We run visitor services and children's learning rooms in museums, libraries and schools, and our own technicians keep the machines going.
We want a wheeled service robot with a screen on its chest, a head that turns and nods and two arms, to greet people, talk, show lessons and lead the way.

1. Quantity: 300 robots a year.
2. Size with the arms hanging: at most 1,150 mm high, 650 mm wide and 600 mm deep. Mass at most 32 kg, so that two people can lift it into a van.
3. It works on dry, smooth indoor floors at 0.6 m/s or more, goes up and down 1:12 ramps and crosses floor strips up to 5 mm high.
4. It runs 6 hours on one charge at 24 V, with a mean draw of 40 W, and recharges overnight. Our chargers give 29.4 V at 2 A through a three-pole GX16 plug.
5. The touch screen's picture measures at least 300 mm across the diagonal and suits children and seated visitors. The screen's mount follows VESA 75.
6. A 30 N push anywhere on the screen must not tip the robot, even with its wheels blocked.
7. The head turns at least 70° to each side and looks up at least 20°. Either hand rises above the shoulder. The hands carry nothing.
8. Children will pull the arms. An arm gives way at no more than 15 N at the fingertips, unharmed, and the robot still knows where the arm is. No moving part may catch a finger.
9. It never drives off a stair, and it stops when it touches something. On an emergency stop or loss of power it halts within 300 mm on the level, and it holds on the ramp.
10. One person can push it away when it has no power.
11. Our technicians change the battery, a wheel drive or the screen on site with hand tools, the battery without opening the body.
12. The maker is a general equipment firm with machining, sheet metal, welding, casting, plastics, rubber, printing, plating, painting and electronics suppliers.

# The design

**What pushes on it**

The ramp and the brakes size the drive. At the 32 kg limit a 1:12 slope pulls back with 32 × 9.81 / 12 = 26 N. I add 6 N for rolling and 32 N for an acceleration of 1 m/s². On two wheels of 70 mm radius that is 64 / 2 × 0.07 = 2.2 N m each. A 60 W brushless motor with a 30:1 gearhead gives 4 N m at 100 rpm, which is 0.73 m/s.

The other loads come from people: a push on the screen, a tug at a hand, a finger in a gap. I estimate the robot at 25 kg, with the centre of mass about 320 mm above the floor.

**Five wheels that keep their grip**

An axle in the middle with rigid castors at both ends turns neatly, but a 5 mm strip under one end can lift the drive wheels clear. Drive wheels in front with castors only behind always stand firm, but they fail in braking. With both arms raised the centre of mass lies about 61 mm behind the axle and 330 mm up, so the robot pitches forward at 9.81 × 61 / 330 = 1.8 m/s². Its brakes give 2 × 1.8 / 0.07 = 51 N, or 2.1 m/s².

So I keep the front axle and the two rear castors, and add a sprung 40 mm castor under the nose. Its nut is set so that it just touches a flat floor and the drive wheels keep their load. The spring is already squeezed by 45 mm at 1.28 N/mm, so it bears 58 N before the body can pitch. That raises the limit to about 2.26 m/s². The margin is thin, so the motor drivers ramp at only 1 m/s².

A stiffer spring would hold the nose better, but it robs the drive wheels at a ramp's foot. When the robot backs off the ramp, the nose castor swings to 88 mm ahead of the axle and has to rise 88 / 12 = 7.3 mm, so I give it 8 mm. It then bears 67 N, 270 mm ahead of the rear castors' contacts. With the arms swung back the drive wheels, 182 mm ahead of those contacts, keep (25 × 9.81 × 100 - 67 × 270) / 182 = 35 N. They bear least a little earlier, when only the rear castors have reached the level floor. The tilt then puts the centre of mass 320 / 12 = 27 mm further back, and they keep (25 × 9.81 × 73 - 58 × 270) / 182 = 12 N. A spring of 79 N and 1.92 N/mm would lift them.

Each wheel is keyed straight on the gearhead's 15 mm shaft. The shaft is rated for 400 N across, and a wheel carries about a third of the weight, 105 N at 32 kg. A separate axle would add bearings and a coupling for nothing.

**A frame inside, skins outside**

Load-bearing shells would save parts, but technicians will take the shells off for many repairs. I use a frame instead: a 3 mm steel base plate, a 3 mm aluminium deck and a U-shaped shoulder beam, joined by 20 × 20 slotted profile. Two folded braces tie the beam's ends to the posts. Laser cutting and bending suit 300 a year and need no tools of their own.

The base, the torso's front and back and the two arm shells are large and plain inside, so they are vacuum formed in ABS, trimmed and painted. Forming asks for draft: 2° on the torso from its side seam, 6° on the arms. It gives no bosses, so blocks and flanges are bonded in. Slots let the torso's halves settle by 1.5 mm up or down.

The head, covers, hands and trims need bosses, lips and matched edges, and are moulded in coloured ABS. Sensor pods with slanting bores, and small blocks and inlays, are sintered from nylon powder.

**Arms that children pull**

An arm weighs about 1.2 kg. Level, with its mass 200 mm out, it asks 1.2 × 9.81 × 0.2 = 2.4 N m. The 12 V servo is rated at 3.5 N m but stalls at 10.6, and a pull would go straight into its gears. A current limit does nothing when the power is off. I therefore put a friction clutch between servo and arm: a steel disc between two laminate washers, pressed by a disc spring with 675 N. It slips near 4 N m, which is 4 / 0.481 = 8.3 N at the fingertips. At 5 N m a push up on a level arm, which also lifts the arm's weight, would take (5 + 2.4) / 0.481 = 15.4 N. A level arm may settle by up to 3.5°, the play of one washer on its flats from side to side. A magnet and a Hall probe beyond the clutch read the arm's own angle, so a slip loses nothing.

A sideways tug does not slip the clutch. For 50 N at the fingertips the two 6904 bearings, 24 mm apart, each see 50 × 481 / 24 = 1.0 kN against 3.7 kN at rest. A hardened 8 mm pin stops the arm 4° beyond its range.

Close to the shoulder, the arm would sweep past the fixed ring at 9 mm or less and past the waist at 7 mm or less, where a finger can catch. A 25 mm acetal spacer behind the arm sets it out, so that it passes the waist at 27 mm or more. At the ring's rim the edge of the arm's inner cover still comes within 21 mm.

**A neck that fills the head's slot**

A plain post through a slot in the head leaves an opening that closes as the head nods. I make the neck a ball of 80 mm radius about the nod axis, and the head follows it at 2 mm.

The head weighs 1.2 kg. Even with its mass a full 60 mm to one side of the axis, it asks 0.7 N m of a 1.5 N m servo. For turning, a second servo of that size drives a 24-tooth pinion on a 48-tooth gear. The gear sits on a spindle with a 20 mm bore, through which the head's cables rise with some slack. Nothing electrical lies in the arms.

**Screen, supply and senses**

A 13.3 inch display gives 294 × 168 mm, 339 mm across. Its centre is 579 mm up, where children and seated people reach it, and it leans back by 19° for those who stand.

The bought 24 V, 12 Ah pack holds 288 Wh. The stop button opens three relays, so two contacts in series stand before drives and brakes. Without current the spring brakes close. A handle on the back draws them off by two Bowden cables.

Four distance sensors watch the floor for drops, the front pair 402 mm ahead of the axle. Three ultrasonic sensors look ahead and back, and a pressure strip runs round the waist. The controller drives only with the arms hanging, and halts when their probes, the neck servos or a lag of the wheels tell of a touch.

**Building and opening it**

The base plate with its posts and nose castor goes into the base shell. The wheel drives slide in through the arches and are screwed from below. Castor bridge, battery bay, deck, boards and screen bracket follow, then the beam with shoulders and neck, the arms, the torso and the head.

A drive comes out the same way once its wheel and arch liner are off. The battery sits behind a door with two screws. The screen takes longest, since its screws are reached from behind, after the torso's back and the rear panel.

**Check against the brief**

1. Quantity: the processes suit 300 a year; not costed.
2. Size: met, about 1,003 × 614 × 500 mm. Mass: 25 kg estimated, to be weighed.
3. Speed: met, 0.73 m/s. Strips: the nose castor rises 8 mm, enough for 5; a square-edged one may need a run-up, to be tested. Ramps: met, but for a fresh start at the foot, which isn't shown. Driving on forwards, the castor touches 64 mm ahead of the axle and rises 64 / 12 = 5.3 mm. Backing off the ramp's foot it rises 7.3 mm, and the drive wheels keep at least 12 N with the arms swung back. The robot drives with its arms hanging, which brings the centre of mass 2 × 1.2 × 100 / 25 = 10 mm forward and leaves them (25 × 9.81 × 83 - 58 × 270) / 182 = 26 N. To drive on again from there they need a grip of (6 + (26 + 58) / 12) / 26 = 0.5, and more to speed up, which rubber may not have on a smooth floor. With the rear castors 40 mm further back they keep (25 × 9.81 × 123 - 58 × 310) / 222 = 55 N and need 0.28.
4. Running time: 288 / 40 = 7.2 hours, enough until the pack has worn to 240 / 288 = 83% and must be changed; the mean draw is to be measured. Charging takes a little over 12 / 2 = 6 hours: met.
5. Picture: met, 339 mm. VESA 75: met.
6. Push: met on the level, on the estimated mass. With the arms swung back the centre of mass lies about 100 mm ahead of the castors' contacts, so the glass's top edge takes 25 × 9.81 × 100 / 668 = 37 N. Missed when it faces up a 1:12 ramp, 25 × 9.81 × 73 / 668 = 27 N; castors 40 mm further back make that 41 N. The face takes only about 28 N on this footprint.
7. Movement: met. The head turns 80° each way and looks up 24°; the arms rise 120° forward.
8. Arm: met for a hanging arm pulled forward or back, 8.3 N, and for a level arm pushed up, (4 + 2.4) / 0.481 = 13.3 N, provided each clutch is set on the bench, before its nut is out of reach: it may slip at 4.8 N m at most, and friction and spring scatter. Missed sideways, lengthwise and at the end stops, where it cannot yield. Fingers: met at the waist, which the arm passes at 27 mm or more. Missed at the neck, where nodding closes the gap between head and collar to 12 mm, and turning closes the one beside the ball from about 10 mm to under 5. Narrowly missed at the shoulders, where the arm's inner cover passes the ring at 21 mm and a thick finger needs 25 mm. Missed at the wheels, where the tyre runs about 10 mm from its arch.
9. Stairs: to be tested. Touch: met only at the waist strip; ears and hanging arms reach further out, and the halt by probes and servos there is to be tested. Halt: 0.73² / (2 × 2.1) = 0.13 m plus 0.07 m for a 0.1 s delay, met at 0.2 m. Ramp: 51 N against 26 N, met; when the rear castors have just backed off it, (12 + 58) / 12 = 5.8 N pushes on drive wheels that bear only 12 N, which asks a grip of 0.49 and isn't shown to hold; moving the rear castors back brings it to 0.19. The stop button is on the back only, so someone in front must reach round.
10. Pushing by hand: about 15 N estimated, to be tested.
11. Service: met, though the screen is slow to change.
12. Maker: met, since the made pieces need only the trades listed, except the nose castor's spring, which a spring maker has to wind.

**To do next**

None of this is in the model yet; all of it holds up release.

1. Set the rear castors 40 mm back under a longer base: the face then takes 28 × 140 / 100 = 39 N. Check pushes from behind, and that the rear floor sensors still see past the base.
2. Fit skirts that keep fingers off the tyres. Their shape is to be worked out, so that floor strips pass under them and the wheels still come off.
3. Hang the arms on sprung hinges and slides that yield sideways and lengthwise below 15 N and show it to a sensor in the body, since a cable would wind up in an arm that turns right round; to be worked out.
4. Omit the stop pins. First shorten the ears, so that an arm pulled overhead passes a head that is turned and looks up, with room for a finger; the ears' new shape and seam are to be worked out.
5. Add a strip low on the base, once its way past the arches and sonars is worked out, and let the arms' hinges halt the robot too. Test the halt at the shoulders and the nose, where a push hardly turns a joint.
6. Add a stop button in front. Its place is to be worked out, since the screen covers the chest and the drop sensors look down past the belly.
7. Let the arms' inner covers begin 91 mm from the shoulder's axis instead of 79 mm, so that they pass the rings at 27 mm.
8. Raise the nod axis by 13 mm, so that the head stays 25 mm above the collar, and make the ball's foot round where it turns in the collar; the new neck is to be worked out.
9. Find a stock spring of about the same size, force and rate for the nose castor, or take on a spring maker.

design.py (build123d, millimetres) builds the pieces and their assembly, and ends with product, the parts list, where each made piece names the folder of its shop programs. Its other words: bodies: what moves as one, the first standing still; joins: how the copies of a body hold; joints: a tree, each at 0 in the pose drawn; stops: copies that meet at the end of a range; couples: gears, screws, belts and cables; rolls: how it runs on the floor; springs: their two ends; cables: drawn only; order: each copy with the way it comes from, and how far; show: about six seconds of the product at work; along: threaded on before the wire is fixed; yearly: how many are made in a year; spec: the ratings, loads, sizes and flows of such a product; drives: what moves each axis; tools: tool points with their payload. Part 1 of 5:

FILE: design.py
from functools import cache
from math import acos, atan2, copysign, cos, degrees, exp, hypot, pi, radians, sin, sqrt, tan, tanh

from build123d import *


# The robot faces -y, and its left is +x. A joint's pieces are drawn with z pointing outward along the joint's axis.
UP, DOWN, FRONT, BACK = (0, 0, 1), (0, 0, -1), (0, -1, 0), (0, 1, 0)
LEFT, RIGHT = (1, 0, 0), (-1, 0, 0)
ON_BASE, UNDER = (Align.CENTER, Align.CENTER, Align.MIN), (Align.CENTER, Align.CENTER, Align.MAX)


def around(radius, count, start=0):
    return [(radius * cos(radians(start + 360 * k / count)), radius * sin(radians(start + 360 * k / count))) for k in range(count)]


def both(*points):
    return [(side * x, y) for side in (1, -1) for x, y in points]


def mirrored(half):
    return [*half, *[(-x, y) for x, y in half[::-1]]]


def moved(points, by):
    return [(x + by[0], y + by[1]) for x, y in points]


def level(z):
    return Plane.XY.offset(z)


def front_at(y):
    return Plane.XZ.offset(-y)


def facing_back(y):
    """The plane at y, looked at from behind: its x runs to the robot's right."""
    return Plane((0, y, 0), x_dir=RIGHT, z_dir=BACK)


def sides_at(y, z):
    return [Plane((0, y, z), x_dir=(0, side, 0), z_dir=(side, 0, 0)) for side in (1, -1)]


# Standard sizes
CLEAR = {2.5: 2.9, 3: 3.4, 4: 4.5, 5: 5.5, 6: 6.6, 8: 9}
PITCH = {2.5: 0.45, 3: 0.5, 4: 0.7, 5: 0.8, 6: 1, 8: 1.25}
PILOT, SMALL_PILOT = 2.3, 1.7  # for tapping screws 2.9 and 2.2
BEARINGS = {"6904": (20, 37, 9, 25.5), "6806": (30, 42, 7, 34), "688": (8, 16, 5, 10.6)}  # bore, outside, width, inner ring
KEY, KEY_LENGTH, KEY_SUNK, KEY_PROUD = 4, 10, 2.5, 1.8  # DIN 6885 A 4 x 4 x 10, and its ways in shaft and hub
WHEEL_KEY, WHEEL_KEY_SUNK, WHEEL_KEY_PROUD = 5, 3, 2.3  # DIN 6885 A 5 x 5 x 10
CLINCH_HOLE, INSERT_HOLE = {4: 5.4, 5: 6.4, 6: 8.7}, 5.6  # for self-clinching nuts, and for heat-set inserts M4 that are 6.3 over the knurl
ROUND_WAY, LONG_WAY = (20, 20), (70, 30)  # cable ways in sheet, each with a grommet
BUMPER_WAY, DROP_WAY, SONAR_WAY = (10, 7), (10.4, 6.4), 14.5  # they pass the leads' plugs: a JST PH of 4.5 x 5.8, and JST XH that are 5.7 thick and 9.8 and 12.3 wide
SLIP, PRESS = 0.04, 0.04  # play of a shaft that slides into its bore; oversize of one that is pressed in
PIN_SEAT = {3: 2.98, 8: 7.97}  # reamed holes that grip a ground pin or a bush
SHEET, THICK_SHEET, THIN_SHEET, SHELL, WALL = 3, 4, 2, 3, 2.5  # frame, motor brackets, clutch plates and head brackets, formed shells, mouldings
TAPER, RIB_TAPER, SHUT_TAPER = 1, 0.6, 3.5  # degrees of draft on the mouldings' walls, on their ribs and bosses, and where the mould's halves shut on each other
ROOT_R, LIP_R = 1.2, 0.8  # the mouldings' inside corners, and those in which a shell's edge lies
SCREW_BOSS, INSERT_BOSS = 5.5, 10  # round a tapping screw 2.9, and round an insert M4
BOND, LOOSE = 0.1, 0.6  # a glue line; the gap round a moulding in a formed shell's opening

# Axes
AXLE_Y, WHEEL_R, WHEEL_X, TYRE_WIDTH = -108, 70, 205, 44
SHOULDER_Z, PITCH_Z = 624, 805
SHOULDER_RANGE, YAW_RANGE, OVERRUN = (-30, 120), 80, 4  # degrees, with hard stops OVERRUN further on
PITCH_RANGE, PITCH_OVERRUN = (-24, 6), 2  # the head looks up at standing people, and nods no further than the gap under its chin allows
AXLES, SHOULDERS, PITCH_AXIS = sides_at(AXLE_Y, WHEEL_R), sides_at(0, SHOULDER_Z), sides_at(0, PITCH_Z)

# Skin of base and torso. Rows steer the loft: height, half width, depth to the front, depth to the back, fullness of the section.
FLOOR_Z, BAND_Z, BAND_HEIGHT, NECK_Z = 21, 238, 20, 735
BASE_ROWS = [(FLOOR_Z, 160, 148, 131, 2.85), (FLOOR_Z + 0.5, 188, 176, 152, 2.9), (25, 206, 207, 160, 3.1), (72, 210, 238, 162, 3.4), (150, 216, 242, 166, 3.25), (245, 222, 247, 171, 3.1)]
TORSO_ROWS = [(225, 221, 248, 169, 3.15), (290, 222, 239, 172, 2.95), (360, 220, 226, 173, 2.7), (440, 215, 213, 172, 2.55), (520, 211, 195, 169, 2.45), (600, 207, 174, 162, 2.4),
              (662, 205, 151, 148, 2.35), (708, 200, 130, 125, 2.3), (717, 172, 99, 90, 2.15), (NECK_Z, 118, 68, 58, 2), (NECK_Z, 44, 44, 44, 2)]
BACK_FULLNESS = 2.2
DRAFT = tan(radians(2))
TRIM, RIM_GAP = 0.2, 1  # between an arm shell's rim and its core; between a body shell's rim and the band or a shoulder ring
SEAM = 0.3  # between the torso's front and back, which are formed apart
STRIP_ZS, STRIP_HALF, STRIP_T = range(260, 521, 52), 12, 4  # the strips behind that seam
BEAD_EDGE, BEAD_CROWN, BAND_FACE, BUMPER_LEAD_Z = 1, -2.5, SHELL + LOOSE, 240.7  # insets from the shells' outside
REAR_BULGE = 15  # at the back the bumper stands out beyond the torso, the sensor pod and the controls
BOSS_END, BOSS_R = 216, 75
BOSS_BLEND, BOSS_CROWN = (32, 18), 15  # the skin sweeps out to the ring over this width, beside and below it; the dome that is trimmed off inside the ring
ARCH_R, ARCH_X, ARCH_CORNER = 87, 175, 10
LINER_R, TRIM_R, TRIM_X, TRIM_Z, TRIM_T = 80, 90, 181, 25, 1.5  # the wheel's room; the trim's outer edge round the axle, its inner edge at the front, and its foot
NOTCH_X, NOTCH_Y, NOTCH_LENGTH = 158, -123, 76  # in the floor, so that a cutter reaches the arch's crown
SONARS, SONAR_D, SONAR_BEZEL, SONAR_Y, SONAR_LENGTH = both((25, 84)), 20, 27, -232.5, 20
POCKETS, POCKET_SIZE, POCKET_R, POCKET_BACK, LINER = both((72, 674)), (72, 44), 5, -107, 2
COLLAR_R, COLLAR_BORE_R, COLLAR_TOP, SLEEVE_R = 53, 45, NECK_Z - 1, 32

# Screen and belly
SCREEN_LEAN = 19
SCREEN = Plane((0, -210, 578.5), x_dir=(1, 0, 0), z_dir=(0, -cos(radians(SCREEN_LEAN)), sin(radians(SCREEN_LEAN))))
LIT_AREA, GLASS, GLASS_DROP, GLASS_T, SCREEN_DEPTH, SCREEN_RIM = (294, 168), (328, 199), 4.5, 2, 13, 2.2
PANEL, PANEL_T, TAPE_T, TAPE_WIDTH = (308, 184), 4, 1, 5  # the display behind its bezel
STEM_Z, STEM, STEM_R, MOUNT_Y = 575, (110, 110), 10, -140  # the screen's stem and the face that it is screwed to
VESA = moved(both((37.5, 37.5), (37.5, -37.5)), (0, STEM_Z))  # VESA 75
CHEST_BLOCKS, CHEST_BLOCK_D, CHEST_FOOT = both((72, STEM_Z)), 22, (30, 70)
LIP, LIP_T, ADJUST = 7, 2, 1.5  # flanges that lie on a shell round its openings; the slots that let a shell settle up or down
BELLY_Z, BELLY_R, COVER_R, GRILLE_DEPTH, GRILLE_T = 355, 86, 71.5, 17, 1.5
BELLY = Plane((0, -227, BELLY_Z), x_dir=(1, 0, 0), z_dir=(0, -cos(radians(10)), sin(radians(10))))
GRILLE_CENTRE, COVER_EDGE = (0, 3.2), 2
COVER_POSTS, SPEAKER_SCREWS = moved(around(62, 3, 90), (0, BELLY_Z)), around(43.5, 4, 45)
SPEAKER_R, BOX_R, BAFFLE_Y, BOX_END = 38, 50.5, -195, -145
SPEAKER = front_at(BAFFLE_Y).shift_origin((0, BAFFLE_Y, BELLY_Z))

# Head
HEAD_CENTRE, HEAD_HALF, HEAD_FULLNESS = (0, -2, 866.5), (141, 123, 124), (2.7, 2.25, 2.65)
HEAD_TAPER, NAPE = (0.08, 0.07), 8  # narrowing toward the back and toward the crown; the back's overhang
FACE_RISE, CHIN = 22, (-55.5, 753.3)  # the halves' moulds open at this slope, which keeps their seam off the face; the chin's draft starts at this y, z
FACE = Plane((0, 0, PITCH_Z), x_dir=LEFT, z_dir=(0, -cos(radians(FACE_RISE)), sin(radians(FACE_RISE))))
HEAD_SEAM = [(-57, 550), (-57, 765), (-45, 785), (-35, 804), (77, 942), (113, 956), (400, 1040)]  # y, z: under the chin, behind the side panels and on to the ears
CROWN_SEAM = [(110, 300), (45, 124), (31, 90), (16, 72)]  # x, y: in the saddle between the ears
HEAD_FRONT_SEAT, HEAD_FRONT_SCREWS, HEAD_BACK_SEAT, HEAD_BACK_SCREWS = 96, both((48, -28), (48, 86)), -72, both((15, 70), (15, 122))  # on the face's plane and along its normal
EAR_ROOT, EAR_SPREAD, EAR_SWEEP = (0.59, 0.74, 0.45), (0.26, 0.88), (9, 143, 43)  # root and spread as shares of the head's half sizes
EAR_SEAM, EAR_SEAM_R, EAR_RISE, EAR_LAND = (-55, 853), 198, 18, 0.6
EAR_SEAT = Plane((0, *EAR_SEAM), x_dir=LEFT, z_dir=(0, cos(radians(EAR_RISE)), sin(radians(EAR_RISE)))).offset(EAR_SEAM_R)
EAR_SCREWS, EAR_WEBS = [(42, 0), (104, 0)], [(25, 42), (104, 118)]
EAR_RIM = [(140, 990.5), (185, 989.5), (211, 980), (222, 956), (214, 927), (197, 903)], [(184, 907), (190, 930), (199, 952), (194, 974), (172, 982), (139, 984)]  # y, z of its outer and inner edge
EAR_RIM_X, EAR_RIM_SUNK, EAR_RIM_PROUD = 85, 1.3, 0.8
EYE, EYE_YAW, EYE_RISE, EYE_OVAL, EYE_WHITE, EYE_CROWN = (51, -122, 879), 13, 4, (38.5, 40.5), (31, 33), 150
EYE_EDGE, EYE_SEAT, EYE_DEPTH, EYE_TAPER = 4, 9, 12, 26  # depths of the ring's edge, its seat and the display; the seat's slope frees it from the mould
IRIS_D, SQUINT, EYE_SCREWS = 43, 3.5, both((25, 0))  # the irises lie so far inward and down
EYES = [Plane((side * EYE[0], *EYE[1:]), x_dir=(cos(radians(EYE_YAW)), side * sin(radians(EYE_YAW)), 0),
              z_dir=(side * sin(radians(EYE_YAW)), -cos(radians(EYE_YAW)), tan(radians(EYE_RISE)))) for side in (1, -1)]
IRISES = [Plane(eye.location * Pos(-side * SQUINT, -SQUINT) * Rot(0, 0, -side * 45)) for eye, side in zip(EYES, (1, -1))]
NOSE_Z, NOSE_Y, NOSE_D = 824, -119.5, 11
NOSE = Plane((0, NOSE_Y, NOSE_Z), x_dir=LEFT, z_dir=FACE.z_dir)  # the camera looks up at people's faces
LENS_D, LENS_HEIGHT, CAMERA_SCREWS = 10.6, 20, both((14, 14), (14, -14))  # 32 mm camera board with an M12 lens
CAMERA = NOSE.offset(-LENS_HEIGHT - 2.5)
MOUTH = Plane((0, -105, 784), x_dir=LEFT, z_dir=FACE.z_dir)
SMILE = [(-20, 4.9), (-9, 1.4), (4, 0.3), (13, 2), (17, 4), (21, 2), (18, -1.4), (5, -3.2), (-9, -1.4), (-19, 2.3)]
SMILE_BACK, MIC_Y, MIC_SCREWS = -97, -95, both((27, 786))
SOUND_HOLES, SOUND_HOLE = [(0, -1.3), (4, -1.45), (8, -1.2)], 1.2  # the microphones hear through the smile
CHEEK = [(60, 945), (15, 945), (-32, 933), (-63, 909), (-77, 873), (-78, 840), (-68, 816), (-45, 805), (-10, 804), (28, 810), (68, 830), (102, 862), (117, 900), (99, 931)]
CHEEK_RING, CHEEK_X, CHEEK_PROUD, CHEEK_T = 7.5, 105, Pos(1, 0, 0), 2
CHEEK_FLANGE, CHEEK_DEPTH = 4, 4.2  # the ring's flanges lie behind head and panel
HOOD_R, HOOD_HALF, HOOD_TOP, HOOD_WALL, HOOD_GAP = 80, 36, 789, 2, 2  # the neck is a ball about the pitch axis, which fills the head's slot at every angle
NECK_SLOT, HOOD_NOTCH = HOOD_HALF + HOOD_GAP, 48  # the slot's half width; the notch in the ball's sides
FINGER_ROOM = 12  # stays free between head and collar at both stops

# Arms: x is the robot's y, y is up from the shoulder's axis, z is outward.
ARM_R, COVER_X, CORE_X, ARM_X, ARM_OUT = 60, 251, 265, 275, 307  # so far out that fingers pass between arm and body
ARM_DRAFT, ARM_EDGE, ARM_SHELL, ELBOW_R, WRIST_R = 6, 15, 2.5, 40, 20
WRIST, ELBOW_BEND, FOREARM_WIDTH, FOREARM_FRONT, FOREARM_REAR, CUFF = (-59, -400), 14, 106, 227, 236, 43
FOREARM = Plane((*WRIST, 0), x_dir=(cos(radians(ELBOW_BEND)), -sin(radians(ELBOW_BEND)), 0), z_dir=UP)
CUFF_SLOPE, CUFF_LENGTH, COVER_GAP_R, COVER_WALL = 12, 45, 79, 1.8
CAP_EDGE, CAP_TURN, CAP_T = [(ARM_X - 3, 25), (278.5, 34), (285.5, 39.5), (295, 43), (302, 46), (306, 50), (ARM_OUT + 3, 58)], 13, 1.5  # outward, and up the cap's middle, which leans to the front
HAND_IN, HAND_OUT, PALM, TONGUE = 256, ARM_X - 0.3, ((10, FOREARM_WIDTH - 4), (3, CUFF - 0.3)), ((25, 81), (CUFF - 12, CUFF + 22))  # across and along the forearm
FINGER_BACK, FINGER_PAD = [(12, HAND_OUT), (-3, HAND_OUT), (-4, 287), (-14, 287), (-24, 285), (-57, 272.5)], [(-57.5, 263), (-24, 272), (-14, 272), (2, HAND_IN)]  # along the forearm, outward
FINGER_FRONT, FINGER_WIDTH, FINGER_PITCH, KNUCKLE, KNUCKLE_GROOVE = -20.5, 19.3, 22, FINGER_BACK[4], 1
FINGERTIP = 268, FINGER_FRONT + 2.5 * FINGER_PITCH, SHOULDER_Z - 481
THUMB_AT, THUMB, THUMB_OUT = (-39, -400), (22, 64), 272
ARM_SCREWS, ARM_PILOT, ARM_FLANGE = around(20, 4, 45), 20, 50  # four M4 on a 40 mm circle
ARM_WINDOWS = [[(-28, -42), (44, -42), (76, -178), (13, -170)], [(12, -198), (74, -210), (48, -322), (-15, -306)]]
COVER_SCREWS, HAND_SCREWS = [(-19, -98), (42, -192), (-30, -326), (46, -344)], [(-12, -354), (26, -364)]
BLOCK, BLOCK_SCREWS, BLOCK_SCREW_Z = (24, 13, 15), both((7.5, 10.5)), 9

# Chassis
PLATE_Z, FLOOR_SPACER = FLOOR_Z + SHELL + 8, 8
PLATE_TOP = PLATE_Z + SHEET
PLATE_HALF = [(134, 10), (134, -40), (160, -60), (160, -152), (127, -180), (100, -180), (80, -196)]
FLOOR_SCREWS, FLOOR_SPACER_D = both((40, -135), (95, -41)), 7.1
POST, POST_THREAD, POST_HOLE, POST_X, POST_Y, LOWER_POST_X = 20, 16, 5.2, 100, 52, 122
LOWER_POSTS, REAR_POSTS = both((LOWER_POST_X, -170), (LOWER_POST_X, -46)), both((LOWER_POST_X, POST_Y))  # on each side of a wheel drive; on the castor bridge
UPPER_POSTS = both((POST_X, -POST_Y), (POST_X, POST_Y))
DECK_TOP, BEAM_Z = BAND_Z, 678
DECK_Z, BEAM_TOP = DECK_TOP - SHEET, BEAM_Z + SHEET
DECK_HALF, DECK_FRONT, DECK_BACK, DECK_CORNERS = 202, -229, 152, (138, 150)
DECK_WINDOWS = [(72, -130, 90), (-72, -130, 90), (0, -130, 0), (0, 12, 0)]  # x, y, turn
DECK_CUTOUTS = [((100, 46), [(0, -182)]), ((120, 48), [(0, -52), (0, 75)]), ((34, 34), both((103, 93)))]  # size, places: they save weight
BAND_TURNS, BAND_SCREW_INSET, BAND_FLANGE = (20, 70), 25, 32
CASTORS, CASTOR_HOLE, CASTOR_NECK, CASTOR_THREAD = both((80, 94)), 97, 19, 15  # neck: from the top of the wheel to the stem's shoulder
CASTOR_R, CASTOR_TRAIL, _, _ = REAR_CASTOR = 25, 20, 20, 19  # radius, trail, width, crown
CASTOR_HEIGHT = 2 * CASTOR_R + CASTOR_NECK
BRIDGE_TOP, BRIDGE_SCREWS = CASTOR_HEIGHT + SHEET, both((30, -12), (85, -12))
BRIDGE_HALF = [(105, -26), (105, 24), (134, 38), (134, 66), (100, 118), (50, 142)]
BRIDGE_FOLD = [(BRIDGE_HALF[0][1], PLATE_TOP + SHEET / 2), (11.5, PLATE_TOP + SHEET / 2), (11.5, BRIDGE_TOP - SHEET / 2), (BRIDGE_HALF[-1][1], BRIDGE_TOP - SHEET / 2)]  # y, z of the sheet's middle
BATTERY, BATTERY_Y, BATTERY_Z = (130, 95, 75), 73, BRIDGE_TOP
BATTERY_PLAY, LINING = 2, (15, 80, 3)  # foam strips on the bay's sides and roof take up the pack's scatter
BATTERY_FRONT, BATTERY_REAR, BATTERY_MIDDLE = BATTERY_Y - BATTERY[1] / 2, BATTERY_Y + BATTERY[1] / 2, BATTERY_Z + BATTERY[2] / 2
PAD, PAD_SQUEEZED, BAY_END, BAY_SCREWS, BAY_VENT = (100, 40, 6), 4, 140, both((78, 30), (78, 72)), (90, 60)
DOOR_HEIGHT, DOOR_SCREWS, DOOR_RIBS, BAY_FLANGE_Y = 92, both((76, BATTERY_MIDDLE)), (-40, 40), 128
DOOR_CUTTER, DOOR_SWEEP, DOOR_CUTTER_Y = 125, 64, 183  # the disc that cuts the door's opening from behind, and its path

# Sprung castor under the nose. Its nut is set so that the wheel just touches a flat floor, where the drive wheels so keep their whole load. It bears the spring's 58 N before the robot can pitch,
# and rises by up to 7.3 at the foot of a 1:12 ramp, where the soft spring leaves the drive wheels their grip
FRONT_CASTOR_AT, FRONT_HOLE, FRONT_TRAVEL = (0, -184), 70, 8
FRONT_R, FRONT_TRAIL, _, _ = FRONT_CASTOR = 20, 12, 16, 16
PLUNGER_Z, PLUNGER_D, PLUNGER_LENGTH, PLUNGER_THREAD = 2 * FRONT_R + CASTOR_NECK + 2, 12, 72, 18
SPRING_WIRE, SPRING_D, SPRING_COILS, SPRING_FREE, SPRING_FITTED = 2, 24, 12, 90, 45  # 1.28 N/mm
GUIDE_D, GUIDE_FLANGE, GUIDE_FLANGE_T, GUIDE_SCREWS = 18, 36, 8, around(13.5, 4, 45)
SPRING_TOP, GUIDE_TOP = PLUNGER_Z + SPRING_FITTED, PLUNGER_Z + PLUNGER_LENGTH + 4
SADDLE_TOP, SADDLE_SCREWS = SPRING_TOP + GUIDE_FLANGE_T + SHEET, both((66, -187), (66, -171))
SADDLE_FOLD = mirrored([(-76, PLATE_TOP + SHEET / 2), (-50, PLATE_TOP + SHEET / 2), (-50, SADDLE_TOP - SHEET / 2)])
SADDLE_SIDE = [(-196, PLATE_Z), (-162, PLATE_Z), (-162, SADDLE_TOP + 5), (-202, SADDLE_TOP + 5), (-202, 100), (-196, 60)]  # y, z

# Wheel drive, with a standard 80 mm gearhead (four M5 on a 94 mm circle; its keyed 15 mm shaft lies 15 off centre and carries the wheel)
GEARHEAD_X, GEARHEAD, GEARHEAD_RISE, GEARHEAD_PILOT, MOTOR_SHAFT = ARCH_X - THICK_SHEET, 80, 15, 34, 15
GEARHEAD_SCREWS, MOTOR_PLUGS = moved(around(47, 4, 45), (0, GEARHEAD_RISE)), {"motor": (68, 46), "brake": (125, 41), "encoder": (150, 31), "release": (113, 52)}  # behind the face, above the motor's axis
BRACKET_WIDTH, BRACKET_FEET, LINER_SCREWS = 100, [(x, y) for x in (112, 144) for y in (-40, 40)], both((44, -12))
BRACKET_SCREWS, KEY_HOLE = moved(both(*BRACKET_FEET), (0, AXLE_Y)), 12  # reached through the floor; the drive then slides out through its arch
BRACKET_FOLD = [(100, PLATE_TOP + THICK_SHEET / 2), (GEARHEAD_X + THICK_SHEET / 2, PLATE_TOP + THICK_SHEET / 2), (GEARHEAD_X + THICK_SHEET / 2, 128)]
LINER_SEAT, SHAFT_SHOULDER, SHAFT_LENGTH, SHAFT_THREAD = ARCH_X + 3, 5, 35, 14
WEB_X, WEB, RIM_R, RIM_WIDTH, HUB_HOLE, HUB_CIRCLE, WHEEL_KEY_X = 194, 13, 48, 40, 20, 28, 200

# Shoulder
BEAM_X, BEAM_WIDTH, BEAM_END_WIDTH = 160, 132, 84
BRACE_FOOT, BRACE_Z, BRACE_TOP, BRACE_ZS = 538, 548, 566, (488, 533)  # a brace ties each end of the beam to the posts, and holds the two posts square
BEAM_FOLD = [(side * (BEAM_X - SHEET / 2), z) for side, z in ((-1, BRACE_FOOT), (-1, BEAM_Z + SHEET / 2), (1, BEAM_Z + SHEET / 2), (1, BRACE_FOOT))]
BRACE_X, BRACE_FIXINGS, BRACE_SCREWS, BRACE_WAY, ARM_WAY = POST_X + POST / 2, both(*[(POST_Y, z) for z in BRACE_ZS]), both((28, BRACE_Z)), (135, 0), (0, 510)
BRACE_FOLD = [(BRACE_X + SHEET / 2, BRACE_ZS[0] - 10), (BRACE_X + SHEET / 2, BRACE_TOP - SHEET / 2), (BEAM_X - 1.5 * SHEET, BRACE_TOP - SHEET / 2), (BEAM_X - 1.5 * SHEET, BRACE_FOOT)]
BIG_SERVO = dict(width=34, length=59, depth=44, nose=14, horn=(24, 4), screws=both((13, -20.5), (13, -40)))
SMALL_SERVO = dict(width=28.5, length=46.5, depth=34, nose=11, horn=(20, 7), screws=both((11, -17), (11, -31)))
HORN_SCREWS, HORN_PILOT = around(7, 4), 8
SHOULDER_R, SHOULDER_SCREWS, SHOULDER_DOWELS, SHOULDER_END = 36, around(31, 4, 45), around(31, 2), 223
SHOULDER_BEARING_XS, SHOULDER_SPACER, GUARD_SCREWS = (190, 214), 15, around(29, 4, 45)  # rated 3.7 kN at rest, the two bear 185 N sideways at the fingertip
PROBE_X, PROBE_D, PROBE_LENGTH, PROBE_TAIL, ARM_MAGNET = 207, 8, 19, 12, (32, 25, 8)  # the probe reads the arm's own angle, beyond the clutch
STOP_R, STOP_D, STOP_LENGTH, STOP_DEPTH = 29.5, 8, 30, 17
STOP_PIN = (0, STOP_R)
RING_R, RING_BORE_R, RING_WIDTH, RING_FLANGE, RING_SCREWS = BOSS_R, 67, 15, 5, around(55, 3, 90)
BASKET_X, BASKET_LENGTH, BASKET_FLOOR, TAB, TAIL_X, TAIL_D, TAIL_FLATS, TAIL_THREAD = BEAM_X + 1, 24, 3, 6, 168, 12, 10, 10
TAB_LEAD, SIGHT_HOLE, FLANGE_SEAT = 1.5, 10, 18
CLUTCH_X, CLUTCH_D, FRICTION_T, DISC_SPRING_H = 178, 33, 1, 1.23  # the spring gives 675 N at this height, and the clutch slips at 4 N m
HUB_FLANGE_X, DRUM_X = 228, CORE_X - 3
STOP_PLATE_X = HUB_FLANGE_X + 6

# Neck
NECK_BEARING_ZS, NECK_TOP, NECK_FLANGE, NECK_SCREWS, COLLAR_SCREWS = (683, 715), 722, 6, around(34, 4, 45), around(25.5, 6)
NECK_SPIGOT, NECK_SPACER, COLLAR_LEDGE, LUG_HALF, LUG_TOP = 50, 25, 728, 8, 732
BUTTRESS_R, BUTTRESS_T, BUTTRESS_LENGTH = 36, 2, 12  # behind each yaw stop, from the face that the lug meets
SPINDLE_Z, SPINDLE_TOP, SPINDLE_THREAD, CABLE_BORE = 655, 733, 10, 20
MODULE, GEAR_TEETH, PINION_TEETH, GEAR_Z, GEAR_WIDTH, BACKLASH, GEAR_KEY_Z = 1, 48, 24, 664, 8, 0.1, 672
PINION_X = MODULE * (GEAR_TEETH + PINION_TEETH) / 2
PINION_BUSH = (8, 6, NECK_FLANGE)  # in the housing's flange, so that one piece sets the gears' distance
YAW_SERVO = Plane((PINION_X, 0, GEAR_Z - SMALL_SERVO["horn"][1]), x_dir=BACK, z_dir=UP)
YAW_PILLARS, YAW_PILLAR = [(x, y) for x in (46, 78) for y in (-24, 24)], 18
YOKE_Z, YOKE_HALF, YOKE_WIDTH, YOKE_SCREWS = SPINDLE_TOP + WALL, 18, 40, [(7.5, -20), (7.5, 20)]
YOKE_R, NOD_PIN_R, NOD_PIN_D, NOD_PIN_LENGTH, NOD_PIN_THREAD = 36, 22, 6, 55, (5, 9.5)  # a shoulder screw, ISO 7379, locked by a nut outside the head frame
YOKE_FOLD = [(1, YOKE_Z + SHEET / 2), (YOKE_HALF + SHEET / 2, YOKE_Z + SHEET / 2), (YOKE_HALF + SHEET / 2, PITCH_Z + YOKE_R + 1)]
FRAME_HALF, FRAME_TOP, FRAME_WIDTH, FRAME_SCREWS = YOKE_HALF + SMALL_SERVO["horn"][1], 846, 56, both((20, 26))
FRAME_FOLD = [(side * (FRAME_HALF + SHEET / 2), z) for side, z in ((-1, PITCH_Z - 18), (-1, FRAME_TOP - SHEET / 2), (1, FRAME_TOP - SHEET / 2), (1, PITCH_Z - 18))]
CUP_X, CUP_LENGTH, CUP_SCREWS = FRAME_HALF + SHEET, 7, around(12, 3, 90)
HEAD_FOLD_PLANE, HEAD_LEG_X = Plane(FACE.origin, x_dir=LEFT, z_dir=-FACE.y_dir), CUP_X + THIN_SHEET / 2  # across the head, and along the face's normal
HEAD_FOLD = [(56, HEAD_FRONT_SEAT - THIN_SHEET / 2), (HEAD_LEG_X, HEAD_FRONT_SEAT - THIN_SHEET / 2), (HEAD_LEG_X, HEAD_BACK_SEAT + THIN_SHEET / 2), (8, HEAD_BACK_SEAT + THIN_SHEET / 2)]
HEAD_LEG = [(110, -36), (78, -36), (33, 7), (-35, 35), (-54, 62), (-90, 62), (-90, 130), (-54, 130), (78, 94), (110, 94)]  # along the face's normal, and up the face
HEAD_WINDOWS = [[(80, -20), (80, 82), (22, 97), (22, 32), (40, 20)], [(10, 37), (10, 100), (-56, 118), (-56, 78), (-28, 50)]]

# Panels and electrics
POST_FACE, SCREEN_ZS, PLATE_ZS = POST_Y + POST / 2, (545, 605), (355, 475)
SCREEN_FIXINGS, PLATE_FIXINGS = [both(*[(POST_X, z) for z in zs]) for zs in (SCREEN_ZS, PLATE_ZS)]
SCREEN_FOLD = mirrored([(-112, -POST_FACE - SHEET / 2), (-86, -POST_FACE - SHEET / 2), (-86, MOUNT_Y + SHEET / 2)])
PANEL_Y, PANEL_Z, REAR_WINDOW, REAR_WINDOW_R = 148, 440, (124, 280), 12
PANEL_FOLD = mirrored([(-112, POST_FACE + SHEET / 2), (-71, POST_FACE + SHEET / 2), (-71, PANEL_Y - SHEET / 2)])
BEZEL_SCREWS = moved(both((52, 128), (52, -128)), (0, PANEL_Z))
STOP_BUTTON, POWER_SWITCH, CHARGE_SOCKET, RELEASE_HANDLE = CONTROLS = (0, 542, 22), (-22, 332, 20), (22, 332, 16), (0, 494, 10)  # x, z, thread
FAN_Z, FAN_T, GUARD_WIRE, FAN_HOLES = 447, 15, 1.6, both((25, 25), (25, -25))  # 60 mm fan
FAN_SCREWS = moved(FAN_HOLES, (0, FAN_Z))
STANDOFF, STANDOFF_D, BOARD, BOARD_T, BOARD_SCREWS = 12, 4.2, (150, 80), 1.6, [(x, y) for x in (-70, 0, 70) for y in (-35, 35)]
POWER_BOARD, CONTROL_BOARD, BOARD_Z = (0, 75), (0, -52), DECK_Z + STANDOFF
POWER_SOCKETS = {"battery": (-55, -25), "switch": (-45, 30), "stop": (-22, 31), "charger": (-68, 22), "left driver": (66, -16), "right driver": (66, -2), "servo converter": (66, 20),
                 "logic converter": (-69, 4), "sense": (-20.5, -33), "left brake": (46, -33), "right brake": (34, -33)}
CONTROL_SOCKETS = {"yaw": (12, 33), "pitch": (-12, 33), "sense": (-49.6, 33), "rear sonar": (42, 33), "bumper": (56, 33), "left rear drop": (57, 21), "right rear drop": (44, 21), "servo supply": (68, 4),
                   "logic supply": (-68, 0), "computer supply": (-66, 22), "hub supply": (-54, 22), "fan": (-43, 22), "screen supply": (-36, 14), "computer": (-28, 6),
                   **{f"{side} {name}": (way * x, y) for side, way in (("left", 1), ("right", -1))
                      for name, x, y in (("sonar", 12, -33), ("encoder", 27, -33), ("drop", 41, -33), ("angle", 54, -33), ("driver", 69, -17), ("shoulder", 26, 33))}}
SENSE_LEAD = ["ARM", "GO", "SENSE_24V", "SENSE_CHARGE", "SENSE_STOP", "SENSE_ARMED", "SENSE_DRIVE", "SENSE_BRAKES", "MAIN", "RELEASE", "PREPARE", "GND"]  # between the two boards
DRIVERS, DRIVER, CONVERTERS, CONVERTER, MODULE_EAR = both((125, -115)), (55, 70, 24), both((150, 8)), (40, 56, 20), 5
MODULE_SCREWS = [(x, y + end * (size[1] / 2 + MODULE_EAR)) for places, size in ((DRIVERS, DRIVER), (CONVERTERS, CONVERTER)) for x, y in places for end in (1, -1)]
COMPUTER_AT, COMPUTER, AMPLIFIER_AT, HUB_AT, SMALL_CARD = (0, 442), (100, 72), (32, 372), (-32, 372), (60, 40)
HEAD_WAY_Z, CLIP_ZS, CLIP = 503, (360, 455), (30, 14, 9)  # the head's leads pass the computer plate; the servos' are clipped to its back
COMPUTER_SCREWS = [p for (w, h), at in ((COMPUTER, COMPUTER_AT), (SMALL_CARD, AMPLIFIER_AT), (SMALL_CARD, HUB_AT)) for p in moved(both((w / 2 - 4, h / 2 - 4), (w / 2 - 4, 4 - h / 2)), at)]

# Drop sensors, in pods behind the screen and on the rear panel. Each watches a spot of the floor beyond the wheels, and the front ones also outside them
DROP_D, DROP_LENGTH, FRONT_SPOTS, REAR_SPOTS = 12, 20, both((250, -510)), both((200, 280))  # the front spots lie 402 ahead of the axle; the robot stops in 200, and in 325 down a 1:12 ramp
SCREEN_POD_AT, SCREEN_POD, SCREEN_POD_DEPTH = (122, -60), (24, 64), 35
SCREEN_POD_SCREWS, SCREEN_WAY_AT, SCREEN_WAY = moved(both((15, 0)), SCREEN_POD_AT), (120, -42), (12, 20)  # their leads run behind the display to the stem
POD_Z, POD, POD_END = 389, (84, 44), 180
POD_SCREWS = moved(both((35, 16), (35, -16)), (0, POD_Z))
DROP_FACES = [SCREEN.from_local_coords((x, y, -21)) for x, y in both((125, -90))] + [Vector(x, POD_END - 12, z) for x, z in both((28, POD_Z - 18))]
DROP_SENSORS = [Plane(face, x_dir=(Vector(spot) - face).cross(Vector(BACK)), z_dir=Vector(spot) - face) for face, spot in zip(DROP_FACES, FRONT_SPOTS + REAR_SPOTS)]


# ---------------------------------------------------------------- features

def holes(d, points, depth, on=Plane.XY):
    """Round holes from the plane down, in the part that is being built."""
    with Locations(*[on * Pos(*p) for p in points]):
        Cylinder(d / 2, depth, align=UNDER, mode=Mode.SUBTRACT)


def tapped(d, points, depth, on=Plane.XY):
    """Blind threads, drilled three pitches deeper."""
    holes(d, points, depth, on)
    holes(d - PITCH[d], points, depth + 3 * PITCH[d], on)


def reamed(d, points, depth, on=Plane.XY):
    """Blind seats for pressed pins, ending in the drill's point."""
    holes(PIN_SEAT[d], points, depth, on)
    with Locations(*[on.offset(-depth) * Pos(*p) for p in points]):
        Cone(0, PIN_SEAT[d] / 2, 0.3 * d, align=UNDER, mode=Mode.SUBTRACT)


def bosses(d, points, height, on=Plane.XY):
    with Locations(*[on * Pos(*p) for p in points]):
        Cylinder(d / 2, height, align=ON_BASE)


def cones(d, points, height, on=Plane.XY, taper=RIB_TAPER, mode=Mode.ADD):
    """Drafted bosses or wells, d across on the plane and wider along its z."""
    with Locations(*[on * Pos(*p) for p in points]):
        Cone(d / 2, d / 2 + height * tan(radians(taper)), height, align=ON_BASE, mode=mode)


def tub(floor, way, depth, edge=0, taper=TAPER):
    """A drafted body that widens along way from the sketch of its floor, whose edge is rounded."""
    along = Axis((0, 0, 0), way)
    with BuildPart() as part:
        extrude(floor, depth, way)
        draft(part.faces().sort_by(along)[1:-1], Plane(floor.face().center(), z_dir=way), -taper)
        if edge:
            fillet(part.faces().sort_by(along)[0].edges(), edge)
    return part.part


def circle(radius, on):
    with BuildSketch(on) as sketch:
        Circle(radius)
    return sketch.sketch


def patch(xs, ys, on=Plane.XY):
    """A rectangle between two values on each axis."""
    return polygon([(xs[0], ys[0]), (xs[1], ys[0]), (xs[1], ys[1]), (xs[0], ys[1])], on)


def block(xs, ys, zs, mode=Mode.ADD, on=Plane.XY):
    """A box between two values on each axis."""
    with Locations(on * Pos(*[sum(pair) / 2 for pair in (xs, ys, zs)])):
        Box(*[abs(b - a) for a, b in (xs, ys, zs)], mode=mode)


def flipped(z):
    """The plane at z, looked at from below, with x kept."""
    return Plane((0, 0, z), x_dir=(1, 0, 0), z_dir=DOWN)


def key_outline(on, width=KEY):
    with BuildSketch(on) as sketch:
        SlotOverall(KEY_LENGTH, width, rotation=90)
    return sketch.sketch


def slots(d, points, depth, on):
    """Upright slots for screws that let a shell settle."""
    holes(d, moved(points, (0, ADJUST)) + moved(points, (0, -ADJUST)), depth, on)
    for x, y in points:
        block((x - d / 2, x + d / 2), (y - ADJUST, y + ADJUST), (-depth, 0), Mode.SUBTRACT, on)


def drop_seat(on):
    """The bore of a drop sensor. Its plug goes first, through a slot whose flanks the sensor then stops on."""
    holes(DROP_D + 2 * BOND, [(0, 0)], DROP_LENGTH + 10, on.offset(10))
    extrude(rounded(DROP_WAY, 0.5, [(0, 0)], on), -DROP_LENGTH - 10, mode=Mode.SUBTRACT)


def cable_way(size, on, grow=0):
    with BuildSketch(on) as sketch:
        if size[0] > size[1]:
            SlotOverall(size[0] + 2 * grow, size[1] + 2 * grow)
        else:
            Circle(size[0] / 2 + grow)
    return sketch.sketch


def stop_slot(radius, pin, ends, on, overrun=OVERRUN):
    """The way of a stop pin that stands above the axis, for a joint's range and the overrun at each end."""
    with BuildSketch(on) as sketch:
        SlotArc(Edge.make_circle(radius, Plane.XY, 90 + ends[0] - overrun, 90 + ends[1] + overrun), pin + 0.6)
    return sketch.sketch


def polygon(points, on=Plane.XY, radius=0):
    with BuildSketch(on) as sketch:
        add(Face(Wire.make_polygon(points)))
        if radius:
            fillet(sketch.vertices(), radius)
    return sketch.sketch


def rounded(size, radius, points, on=Plane.XY, grow=0):
    with BuildSketch(on) as sketch:
        with Locations(*points):
            RectangleRounded(size[0] + 2 * grow, size[1] + 2 * grow, radius + grow)
    return sketch.sketch


def contour(z, steps, side=1, edge=0.5):
    """(radius, z) along steps of (diameter, length) from z upward, with lead-in chamfers. side: 1 for an outside, -1 for a bore."""
    points, radii = [], [d / 2 for d, _ in steps]
    for k, (r, (_, length)) in enumerate(zip(radii, steps)):
        rises = [max(0, side * (r - radii[j])) if 0 <= j < len(steps) else 2 * edge for j in (k - 1, k + 1)] if r else [0, 0]
        (in_low, low), (in_high, high) = [(rise, edge) if 0 < rise < 0.1 else (min(edge, rise / 2),) * 2 for rise in rises]
        points += [(r - side * in_low, z), (r, z + low), (r, z + length - high), (r - side * in_high, z + length)]
        z += length
    return list(dict.fromkeys((round(r, 3), round(z, 3)) for r, z in points))


def lathe_shape(z, outside, bore=(), edge=0.5):
    """The outer and the inner contour of a turned piece."""
    length = sum(step for _, step in outside)
    return contour(z, outside, 1, edge), contour(z, bore, -1, edge) if bore else [(0, z), (0, z + length)]


def section(shape):
    return polygon([*shape[0], *shape[1][::-1]], Plane.XZ)


def folded(points, thickness, on):
    """The edge of a sheet whose middle follows points; its bends have an inner radius of one thickness."""
    with BuildSketch(on) as sketch:
        with BuildLine():
            FilletPolyline(*points, radius=1.5 * thickness)
        trace(line_width=thickness)
    return sketch.sketch


def gear_outline(teeth, on):
    """Involute teeth of 20 degrees, with a tooth on +x."""
    pitch_r = MODULE * teeth / 2
    base_r, root_r, tip_r = pitch_r * cos(radians(20)), pitch_r - 1.25 * MODULE, pitch_r + MODULE
    involute = lambda r: tan(acos(min(base_r / r, 1))) - acos(min(base_r / r, 1))
    half = lambda r: (pi * MODULE / 2 - BACKLASH) / (2 * pitch_r) + involute(pitch_r) - involute(r)
    radii = root_r, pitch_r - 0.2 * MODULE, tip_r
    flanks = [[(r * cos(a := 2 * pi * k / teeth + side * half(r)), r * sin(a)) for r in radii[::-side]] for k in range(teeth) for side in (-1, 1)]
    with BuildSketch(on) as sketch:
        with BuildLine():
            add([edge for a, b in zip(flanks, flanks[1:] + flanks[:1]) for edge in (Edge.make_three_point_arc(*a), Edge.make_line(a[-1], b[0]))])
        make_face()
    return sketch.sketch


# ---------------------------------------------------------------- skin

def flow(rows, t):
    """The row at t (0 to 1) on the smooth curve that the rows steer."""
    rows = [[2 * a - b for a, b in zip(rows[0], rows[1])], *rows, [2 * a - b for a, b in zip(rows[-1], rows[-2])]]
    k = max(0, min(int(t * (len(rows) - 3)), len(rows) - 4))
    u = t * (len(rows) - 3) - k
    weights = (1 - u) ** 3, 3 * u ** 3 - 6 * u * u + 4, -3 * u ** 3 + 3 * u * u + 3 * u + 1, u ** 3
    return [sum(w * v for w, v in zip(weights, column)) / 6 for column in zip(*rows[k:k + 4])]


def girth(row, turn, side, inset=0):
    """The point of a row's section at that turn about z. side: -1 the front, 1 the back; both lean in from the seam by their draft."""
    z, half, front, back, n = row
    deep, n = (back, min(n, BACK_FULLNESS)) if side > 0 else (front, n)
    r = half
    for _ in range(4):
        r = (abs(cos(turn) / (half - inset - DRAFT * side * r * sin(turn))) ** n + abs(sin(turn) / (deep - inset)) ** n) ** (-1 / n)
    return Vector(r * cos(turn), r * sin(turn), z)


def row_at(rows, z):
    low, high = 0, 1
    for _ in range(30):
        t = (low + high) / 2
        low, high = (t, high) if flow(rows, t)[0] < z else (low, t)
    return flow(rows, t)


def rings(point, depth, steps, turns):
    """The points of point(t, turn), sunk by depth under that surface; the first and the last ring are flat."""
    for k in range(steps + 1):
        t = k / steps
        ring = [point(t, a) - (point(t, a + 1e-3) - point(t, a - 1e-3)).cross(point(t + 1e-4, a) - point(t - 1e-4, a)).normalized() * depth for a in map(radians, turns)]
        if k in (0, steps):
            a, b, c = ring[len(ring) // 6], ring[len(ring) // 2], ring[-1 - len(ring) // 6]
            ring = [p.project_to_plane(Plane(a, z_dir=(b - a).cross(c - a))) for p in ring]
        yield ring


def skin(point, depth, steps, turns, closed=True):
    """A loft through those rings."""
    edges = [Edge.make_spline(ring, periodic=closed, parameters=list(range(len(ring) + closed))) for ring in rings(point, depth, steps, turns)]
    return Solid.make_loft([Wire([edge] if closed else [edge, Edge.make_line(edge @ 1, edge @ 0)]) for edge in edges])


@cache
def base_skin(depth=0):
    return skin(lambda t, turn: girth(flow(BASE_ROWS, t), turn, 1 if sin(turn) > 0 else -1), depth, 30, [90 + 7.5 * k for k in range(48)])


def torso_point(side, t, turn):
    p = girth(flow(TORSO_ROWS, t), turn, side)
    return p - Vector(0, 0, DRAFT * side * p.Y * t * t)


@cache
def torso_skin(side, depth=0):
    """The front (-1) or the back (1) without the shoulders, running a little past the seam."""
    return skin(lambda t, turn: torso_point(side, t, turn), depth, 40, [90 * side + 6 * k for k in range(-16, 17)], closed=False)


@cache
def torso_body(side, depth=0):
    """The same with both shoulders drawn out of it, in one sweep up to the rings."""
    def point(t, turn):
        p = torso_point(side, t - 0.55 * sin(2 * pi * (t - 0.5)) / (2 * pi), turn - 0.3 * sin(2 * turn))  # rings and points crowd at the shoulders
        width = max(12, BOSS_BLEND[0] - (BOSS_BLEND[0] - BOSS_BLEND[1]) * (max(0, SHOULDER_Z - p.Z) / (BOSS_R + 10)) ** 2)
        inside = BOSS_R - hypot(p.Y, p.Z - SHOULDER_Z)
        share = max(0, 1 + inside / width) ** 3 if inside < 0 else 1 + 3 * BOSS_CROWN * tanh(inside / BOSS_CROWN) / width
        return p + Vector((copysign(BOSS_END, p.X) - p.X) * share, 0, 0)
    face = Face.make_surface_from_array_of_points(list(rings(point, depth, 110, [90 * side + 3 * k for k in range(-32, 33)])), 0.01, min_deg=3, max_deg=3)
    foot, one, other, top = face.edges().sort_by(Axis.Z)
    return Solid(Shell([face, Face.make_surface_from_curves(one, other.reversed()), *[Face(Wire([edge, Edge.make_line(edge @ 1, edge @ 0)])) for edge in (foot, top)]]))


def head_point(t, turn):
    """A full egg, from the right cheek (t = 0) to the left, with both ears drawn out of it."""
    swing = (t - 0.5) * (pi - 0.06)
    unit = sin(swing), cos(swing) * cos(turn), cos(swing) * sin(turn)
    for _ in range(8):
        size = sum(abs(u) ** n for u, n in zip(unit, HEAD_FULLNESS))
        unit = [u * size ** -0.4 for u in unit]
    a, b, c = unit
    p = Vector(HEAD_HALF[0] * a * (1 - HEAD_TAPER[0] * b - HEAD_TAPER[1] * c), HEAD_HALF[1] * b + NAPE * c * b * b * (1 + b), HEAD_HALF[2] * c)
    for side in (1, -1):
        share = exp(-((a - side * EAR_ROOT[0]) / EAR_SPREAD[0]) ** 2 - (hypot(b - EAR_ROOT[1], c - EAR_ROOT[2]) / EAR_SPREAD[1]) ** 2)
        p += Vector(side * EAR_SWEEP[0], *EAR_SWEEP[1:]) * share
    return p + Vector(HEAD_CENTRE)


@cache
def head_skin(depth=0):
    return skin(head_point, depth, 48, [-90 + 9 * k for k in range(40)])


# ---------------------------------------------------------------- base and torso

def arch(axle, x, radius, corner):
    """A wheel's room from the half width x outward: round above the axle, open below it."""
    with BuildPart() as part:
        with BuildSketch(axle.offset(x)):
            SlotCenterPoint((0, -WHEEL_R), (0, 0), 2 * radius)
        extrude(amount=70)
        fillet(part.faces().sort_by(Axis(axle.origin, axle.z_dir))[0].edges(), corner)
    return part.part


def doorway(gap=0):
    with BuildPart() as part:
        with BuildSketch(Plane((0, DOOR_CUTTER_Y, BATTERY_MIDDLE))):
            SlotCenterToCenter(DOOR_SWEEP, DOOR_CUTTER - 2 * gap)
        extrude(amount=DOOR_HEIGHT / 2 - gap, both=True)
    return part.part

def make_base_shell():
    with BuildPart() as part:
        add(base_skin())
        add(base_skin(SHELL), mode=Mode.SUBTRACT)
        with BuildPart(mode=Mode.SUBTRACT):
            block((-300, 300), (-300, 300), (BAND_Z - BAND_HEIGHT / 2 - RIM_GAP, 300))
            for axle in AXLES:
                add(arch(axle, ARCH_X, ARCH_R + BOND, ARCH_CORNER))
            bosses(SONAR_BEZEL + 2 * BOND, SONARS, 60, front_at(-200))
            extrude(rounded((60, NOTCH_LENGTH), ARCH_CORNER, both((NOTCH_X + 30, NOTCH_Y))), WHEEL_R, UP)
            bosses(CASTOR_HOLE, CASTORS, 40)
            bosses(CLEAR[4], FLOOR_SCREWS, 40)
            bosses(KEY_HOLE, BRACKET_SCREWS, 40)
            bosses(FRONT_HOLE, [FRONT_CASTOR_AT], 65)
            add(doorway())
    return part.part


def door_wells(grow):
    with BuildPart() as part:
        cones(8 + 2 * grow, DOOR_SCREWS, 40, facing_back(BAY_END + 3 - grow * 3 / WALL), TAPER)
    return part.part


def make_battery_door():
    """Its ribs push the battery into the foam pad"""
    with BuildPart() as part:
        add(doorway(LOOSE))
        add(base_skin(SHELL), mode=Mode.SUBTRACT)
        for x in DOOR_RIBS:
            add(tub(patch((x - 0.7, x + 0.7), (BATTERY_MIDDLE - 30, BATTERY_MIDDLE + 30), front_at(BATTERY_REAR)), BACK, 50, taper=RIB_TAPER))
        add(tub(patch((-DOOR_SCREWS[0][0], DOOR_SCREWS[0][0]), (BATTERY_MIDDLE - 0.8, BATTERY_MIDDLE + 0.8), front_at(BAY_END + 10)), BACK, 30, taper=RIB_TAPER))
        add(door_wells(WALL))
        add(door_wells(0), mode=Mode.SUBTRACT)
        holes(CLEAR[4], DOOR_SCREWS, 3, front_at(BAY_END))
        add(base_skin(), mode=Mode.INTERSECT)
    return part.part


def liner_cup(depth, taper=TAPER):
    """The wheel's room, larger by depth."""
    with BuildSketch(AXLES[0].offset(LINER_SEAT - depth)) as floor:
        SlotCenterPoint((0, -WHEEL_R), (0, 0), 2 * (LINER_R - 0.5 + depth))
    return tub(floor.sketch, LEFT, 60, 3 + depth, taper)


@cache
def make_left_arch_liner():
    """A cup for the wheel, whose flange lies on the base as the arch's trim."""
    face = base_skin(-BOND - TRIM_T)
    with BuildPart() as room:
        edge = split(face, Plane.YZ.offset(TRIM_X)).faces().filter_by(Plane.YZ)[0]
        extrude(edge, 40, (1, -DRAFT, -DRAFT), both=True)
        add(liner_cup(0), mode=Mode.INTERSECT)
    with BuildPart() as part:
        with BuildSketch(AXLES[0].offset(LINER_SEAT - WALL)):
            SlotCenterPoint((0, -WHEEL_R), (0, 0), 2 * TRIM_R)
        extrude(amount=60)
        add(base_skin(-BOND), mode=Mode.SUBTRACT)
        add(liner_cup(WALL))
        bosses(12, LINER_SCREWS, 2, AXLES[0].offset(ARCH_X))
        add(face, mode=Mode.INTERSECT)
        add(room.part, mode=Mode.SUBTRACT)
        holes(44, [(0, 0)], 4, AXLES[0].offset(LINER_SEAT))
        holes(10, GEARHEAD_SCREWS, 4, AXLES[0].offset(LINER_SEAT))
        holes(CLEAR[4], LINER_SCREWS, 4, AXLES[0].offset(LINER_SEAT))
        split(bisect_by=level(TRIM_Z))
    return part.part


def make_right_arch_liner():
    with BuildPart() as part:
        mirror(make_left_arch_liner(), Plane.YZ)
    return part.part


def make_sonar_mount():
    seat = SONAR_Y + SONAR_LENGTH
    with BuildPart() as part:
        bosses(SONAR_BEZEL, SONARS, 40, front_at(seat + WALL))
        block((-SONARS[0][0], SONARS[0][0]), (seat - 10, seat + WALL), (SONARS[0][1] - 4, SONARS[0][1] + 4))
        holes(SONAR_D + 2 * BOND, SONARS, 40, front_at(seat - 40))
        holes(SONAR_WAY, SONARS, 10, front_at(seat))
        with Locations(*[front_at(SONAR_Y) * Pos(*p) for p in SONARS]):
            Cone(SONAR_D / 2 + BOND, SONAR_BEZEL / 2 - 1, 7, align=ON_BASE, mode=Mode.SUBTRACT)
        add(base_skin(), mode=Mode.INTERSECT)
    return part.part


def band_screws(side):
    return [tuple(girth(row_at(TORSO_ROWS, BAND_Z), radians(side * turn), side, BAND_SCREW_INSET))[:2] for turn in BAND_TURNS]


def bulge(turn):
    """How much further the bumper stands out at that turn about z."""
    return REAR_BULGE * max(sin(turn), 0) ** 2


def band_front(turn):
    """The carrier's outside at that turn, from the foot of its lower lip upward: height, inset from the shells' outside."""
    low, high, face = BAND_Z - BAND_HEIGHT / 2, BAND_Z + BAND_HEIGHT / 2, BAND_FACE - bulge(turn)
    return [(low - 7, BAND_FACE + 1), (low, BAND_FACE + 0.5), (low + 1, face), (high - 1, face), (high, BAND_FACE), (high + 7, BAND_FACE + 0.3)]


def band_section(outline, turn, side, roots=()):
    """roots: which of the outline's corners are rounded."""
    corners = [girth(row_at(TORSO_ROWS if z > BAND_Z - BAND_HEIGHT / 2 else BASE_ROWS, z), turn, side, inset) for z, inset in outline]
    face = Face(Wire.make_polygon(corners))
    return face.fillet_2d(ROOT_R, [face.vertices().sort_by_distance(corners[k])[0] for k in roots]) if roots else face


@cache
def band_moulding(side):
    """A quarter of the bumper's carrier: a hat with lips behind both shells, and a flange on the deck"""
    low, high, lip = BAND_Z - BAND_HEIGHT / 2, BAND_Z + BAND_HEIGHT / 2, BAND_FACE + WALL
    flange = lambda way, inset: (DECK_TOP + 1.5 + way * (1.35 + (BAND_SCREW_INSET - inset) * tan(radians(0.8))), inset)

    def outline(turn):
        root = lip - bulge(turn)
        return [*band_front(turn), (high + 7, lip), (high - 2.2, lip), (high - 3, root), flange(1, root), flange(1, BAND_FLANGE), flange(-1, BAND_FLANGE), flange(-1, root),
                (low + 3, root), (low + 2.2, lip + 0.5), (low - 7, lip + 0.5)]
    with BuildPart() as part:
        loft([band_section(outline(turn), turn, side, (9, 12)) for turn in [radians(0.05 + k * 89.9 / 12) * side for k in range(13)]])
        bosses(6, band_screws(side), 3, level(DECK_TOP))
        if side > 0:
            extrude(rounded(BUMPER_WAY, 1, [(0, BUMPER_LEAD_Z)], front_at(DECK_BACK - BAND_FLANGE)), 80, BACK, mode=Mode.SUBTRACT)
    return part.part


@cache
def band_quarter(side):
    with BuildPart() as part:
        add(band_moulding(side))
        holes(CLEAR[3], band_screws(side), 10, level(DECK_TOP + 5))
    return part.part


def make_band_front_left():
    return band_quarter(-1)


def make_band_rear_left():
    return band_quarter(1)


def make_band_front_right():
    with BuildPart() as part:
        mirror(band_quarter(-1), Plane.YZ)
    return part.part


def make_band_rear_right():
    with BuildPart() as part:
        mirror(band_quarter(1), Plane.YZ)
    return part.part


def torso_half(side, windows):
    with BuildPart() as part:
        add(torso_body(side))
        add(torso_body(side, SHELL), mode=Mode.SUBTRACT)
        with BuildPart(mode=Mode.INTERSECT):
            block((-250, 250), (side * SEAM / 2, side * 300), (BAND_Z + BAND_HEIGHT / 2 + RIM_GAP, 800))
            for shoulder in SHOULDERS:
                holes(2 * BOSS_R + 20, [(0, 0)], 80, shoulder.offset(BOSS_END - RIM_GAP + 80))
            holes(2 * (COLLAR_R + LOOSE), [(0, 0)], 100, level(800))
            extrude(windows, 200, (0, side, 0), mode=Mode.SUBTRACT)
    return part.part


def make_torso_front():
    with BuildSketch(front_at(-90)) as windows:
        with Locations((0, BELLY_Z)):
            Circle(BELLY_R + LOOSE)
        add(rounded(POCKET_SIZE, POCKET_R, POCKETS, grow=BOND))
        add(rounded(STEM, STEM_R, [(0, STEM_Z)], grow=1))
    return torso_half(-1, windows.sketch)


def make_torso_back():
    return torso_half(1, rounded(REAR_WINDOW, REAR_WINDOW_R, [(0, PANEL_Z)], front_at(90), LOOSE))


@cache
def make_left_seam_strip():
    """Bonded into the front; the back slides over it and stays flush."""
    sections = []
    for z in STRIP_ZS:
        row = row_at(TORSO_ROWS, z)
        turn = STRIP_HALF / row[1]
        outside = [(-1, -turn, BOND), (-1, 0, BOND), (1, turn / 4, 0.4), (1, turn, 1)]  # side, turn, gap to the shell
        inside = [(1, turn, STRIP_T), (-1, 0, STRIP_T), (-1, -turn, STRIP_T)]
        sections.append(polygon([tuple(girth(row, a, side, SHELL + gap))[:2] for side, a, gap in outside + inside], level(z)))
    with BuildPart() as part:
        loft(sections)
    return part.part


def make_right_seam_strip():
    with BuildPart() as part:
        mirror(make_left_seam_strip(), Plane.YZ)
    return part.part


def pocket_body(depth):
    return tub(rounded(POCKET_SIZE, POCKET_R, POCKETS[:1], front_at(POCKET_BACK - depth), -depth - 0.5), FRONT, 60, LINER + ROOT_R - depth, RIB_TAPER)


@cache
def make_left_pocket():
    with BuildPart() as part:
        add(pocket_body(0))
        add(pocket_body(LINER), mode=Mode.SUBTRACT)
        add(torso_skin(-1), mode=Mode.INTERSECT)
    return part.part


def make_right_pocket():
    with BuildPart() as part:
        mirror(make_left_pocket(), Plane.YZ)
    return part.part


@cache
def make_left_chest_block():
    with BuildPart() as part:
        extrude(rounded(CHEST_FOOT, 6, CHEST_BLOCKS[:1], front_at(MOUNT_Y)), 60, FRONT)
        add(torso_skin(-1, SHELL + BOND + WALL), mode=Mode.SUBTRACT)
        bosses(CHEST_BLOCK_D, CHEST_BLOCKS[:1], 60, front_at(MOUNT_Y))
        holes(INSERT_HOLE, CHEST_BLOCKS[:1], 11, front_at(MOUNT_Y - 11))
        add(torso_skin(-1, SHELL + BOND), mode=Mode.INTERSECT)
    return part.part


def make_right_chest_block():
    with BuildPart() as part:
        mirror(make_left_chest_block(), Plane.YZ)
    return part.part


def bezel_well(depth):
    return tub(rounded(REAR_WINDOW, REAR_WINDOW_R, [(0, PANEL_Z)], front_at(PANEL_Y + depth * 3 / WALL), -depth - 0.4), BACK, 40, WALL + ROOT_R - depth)
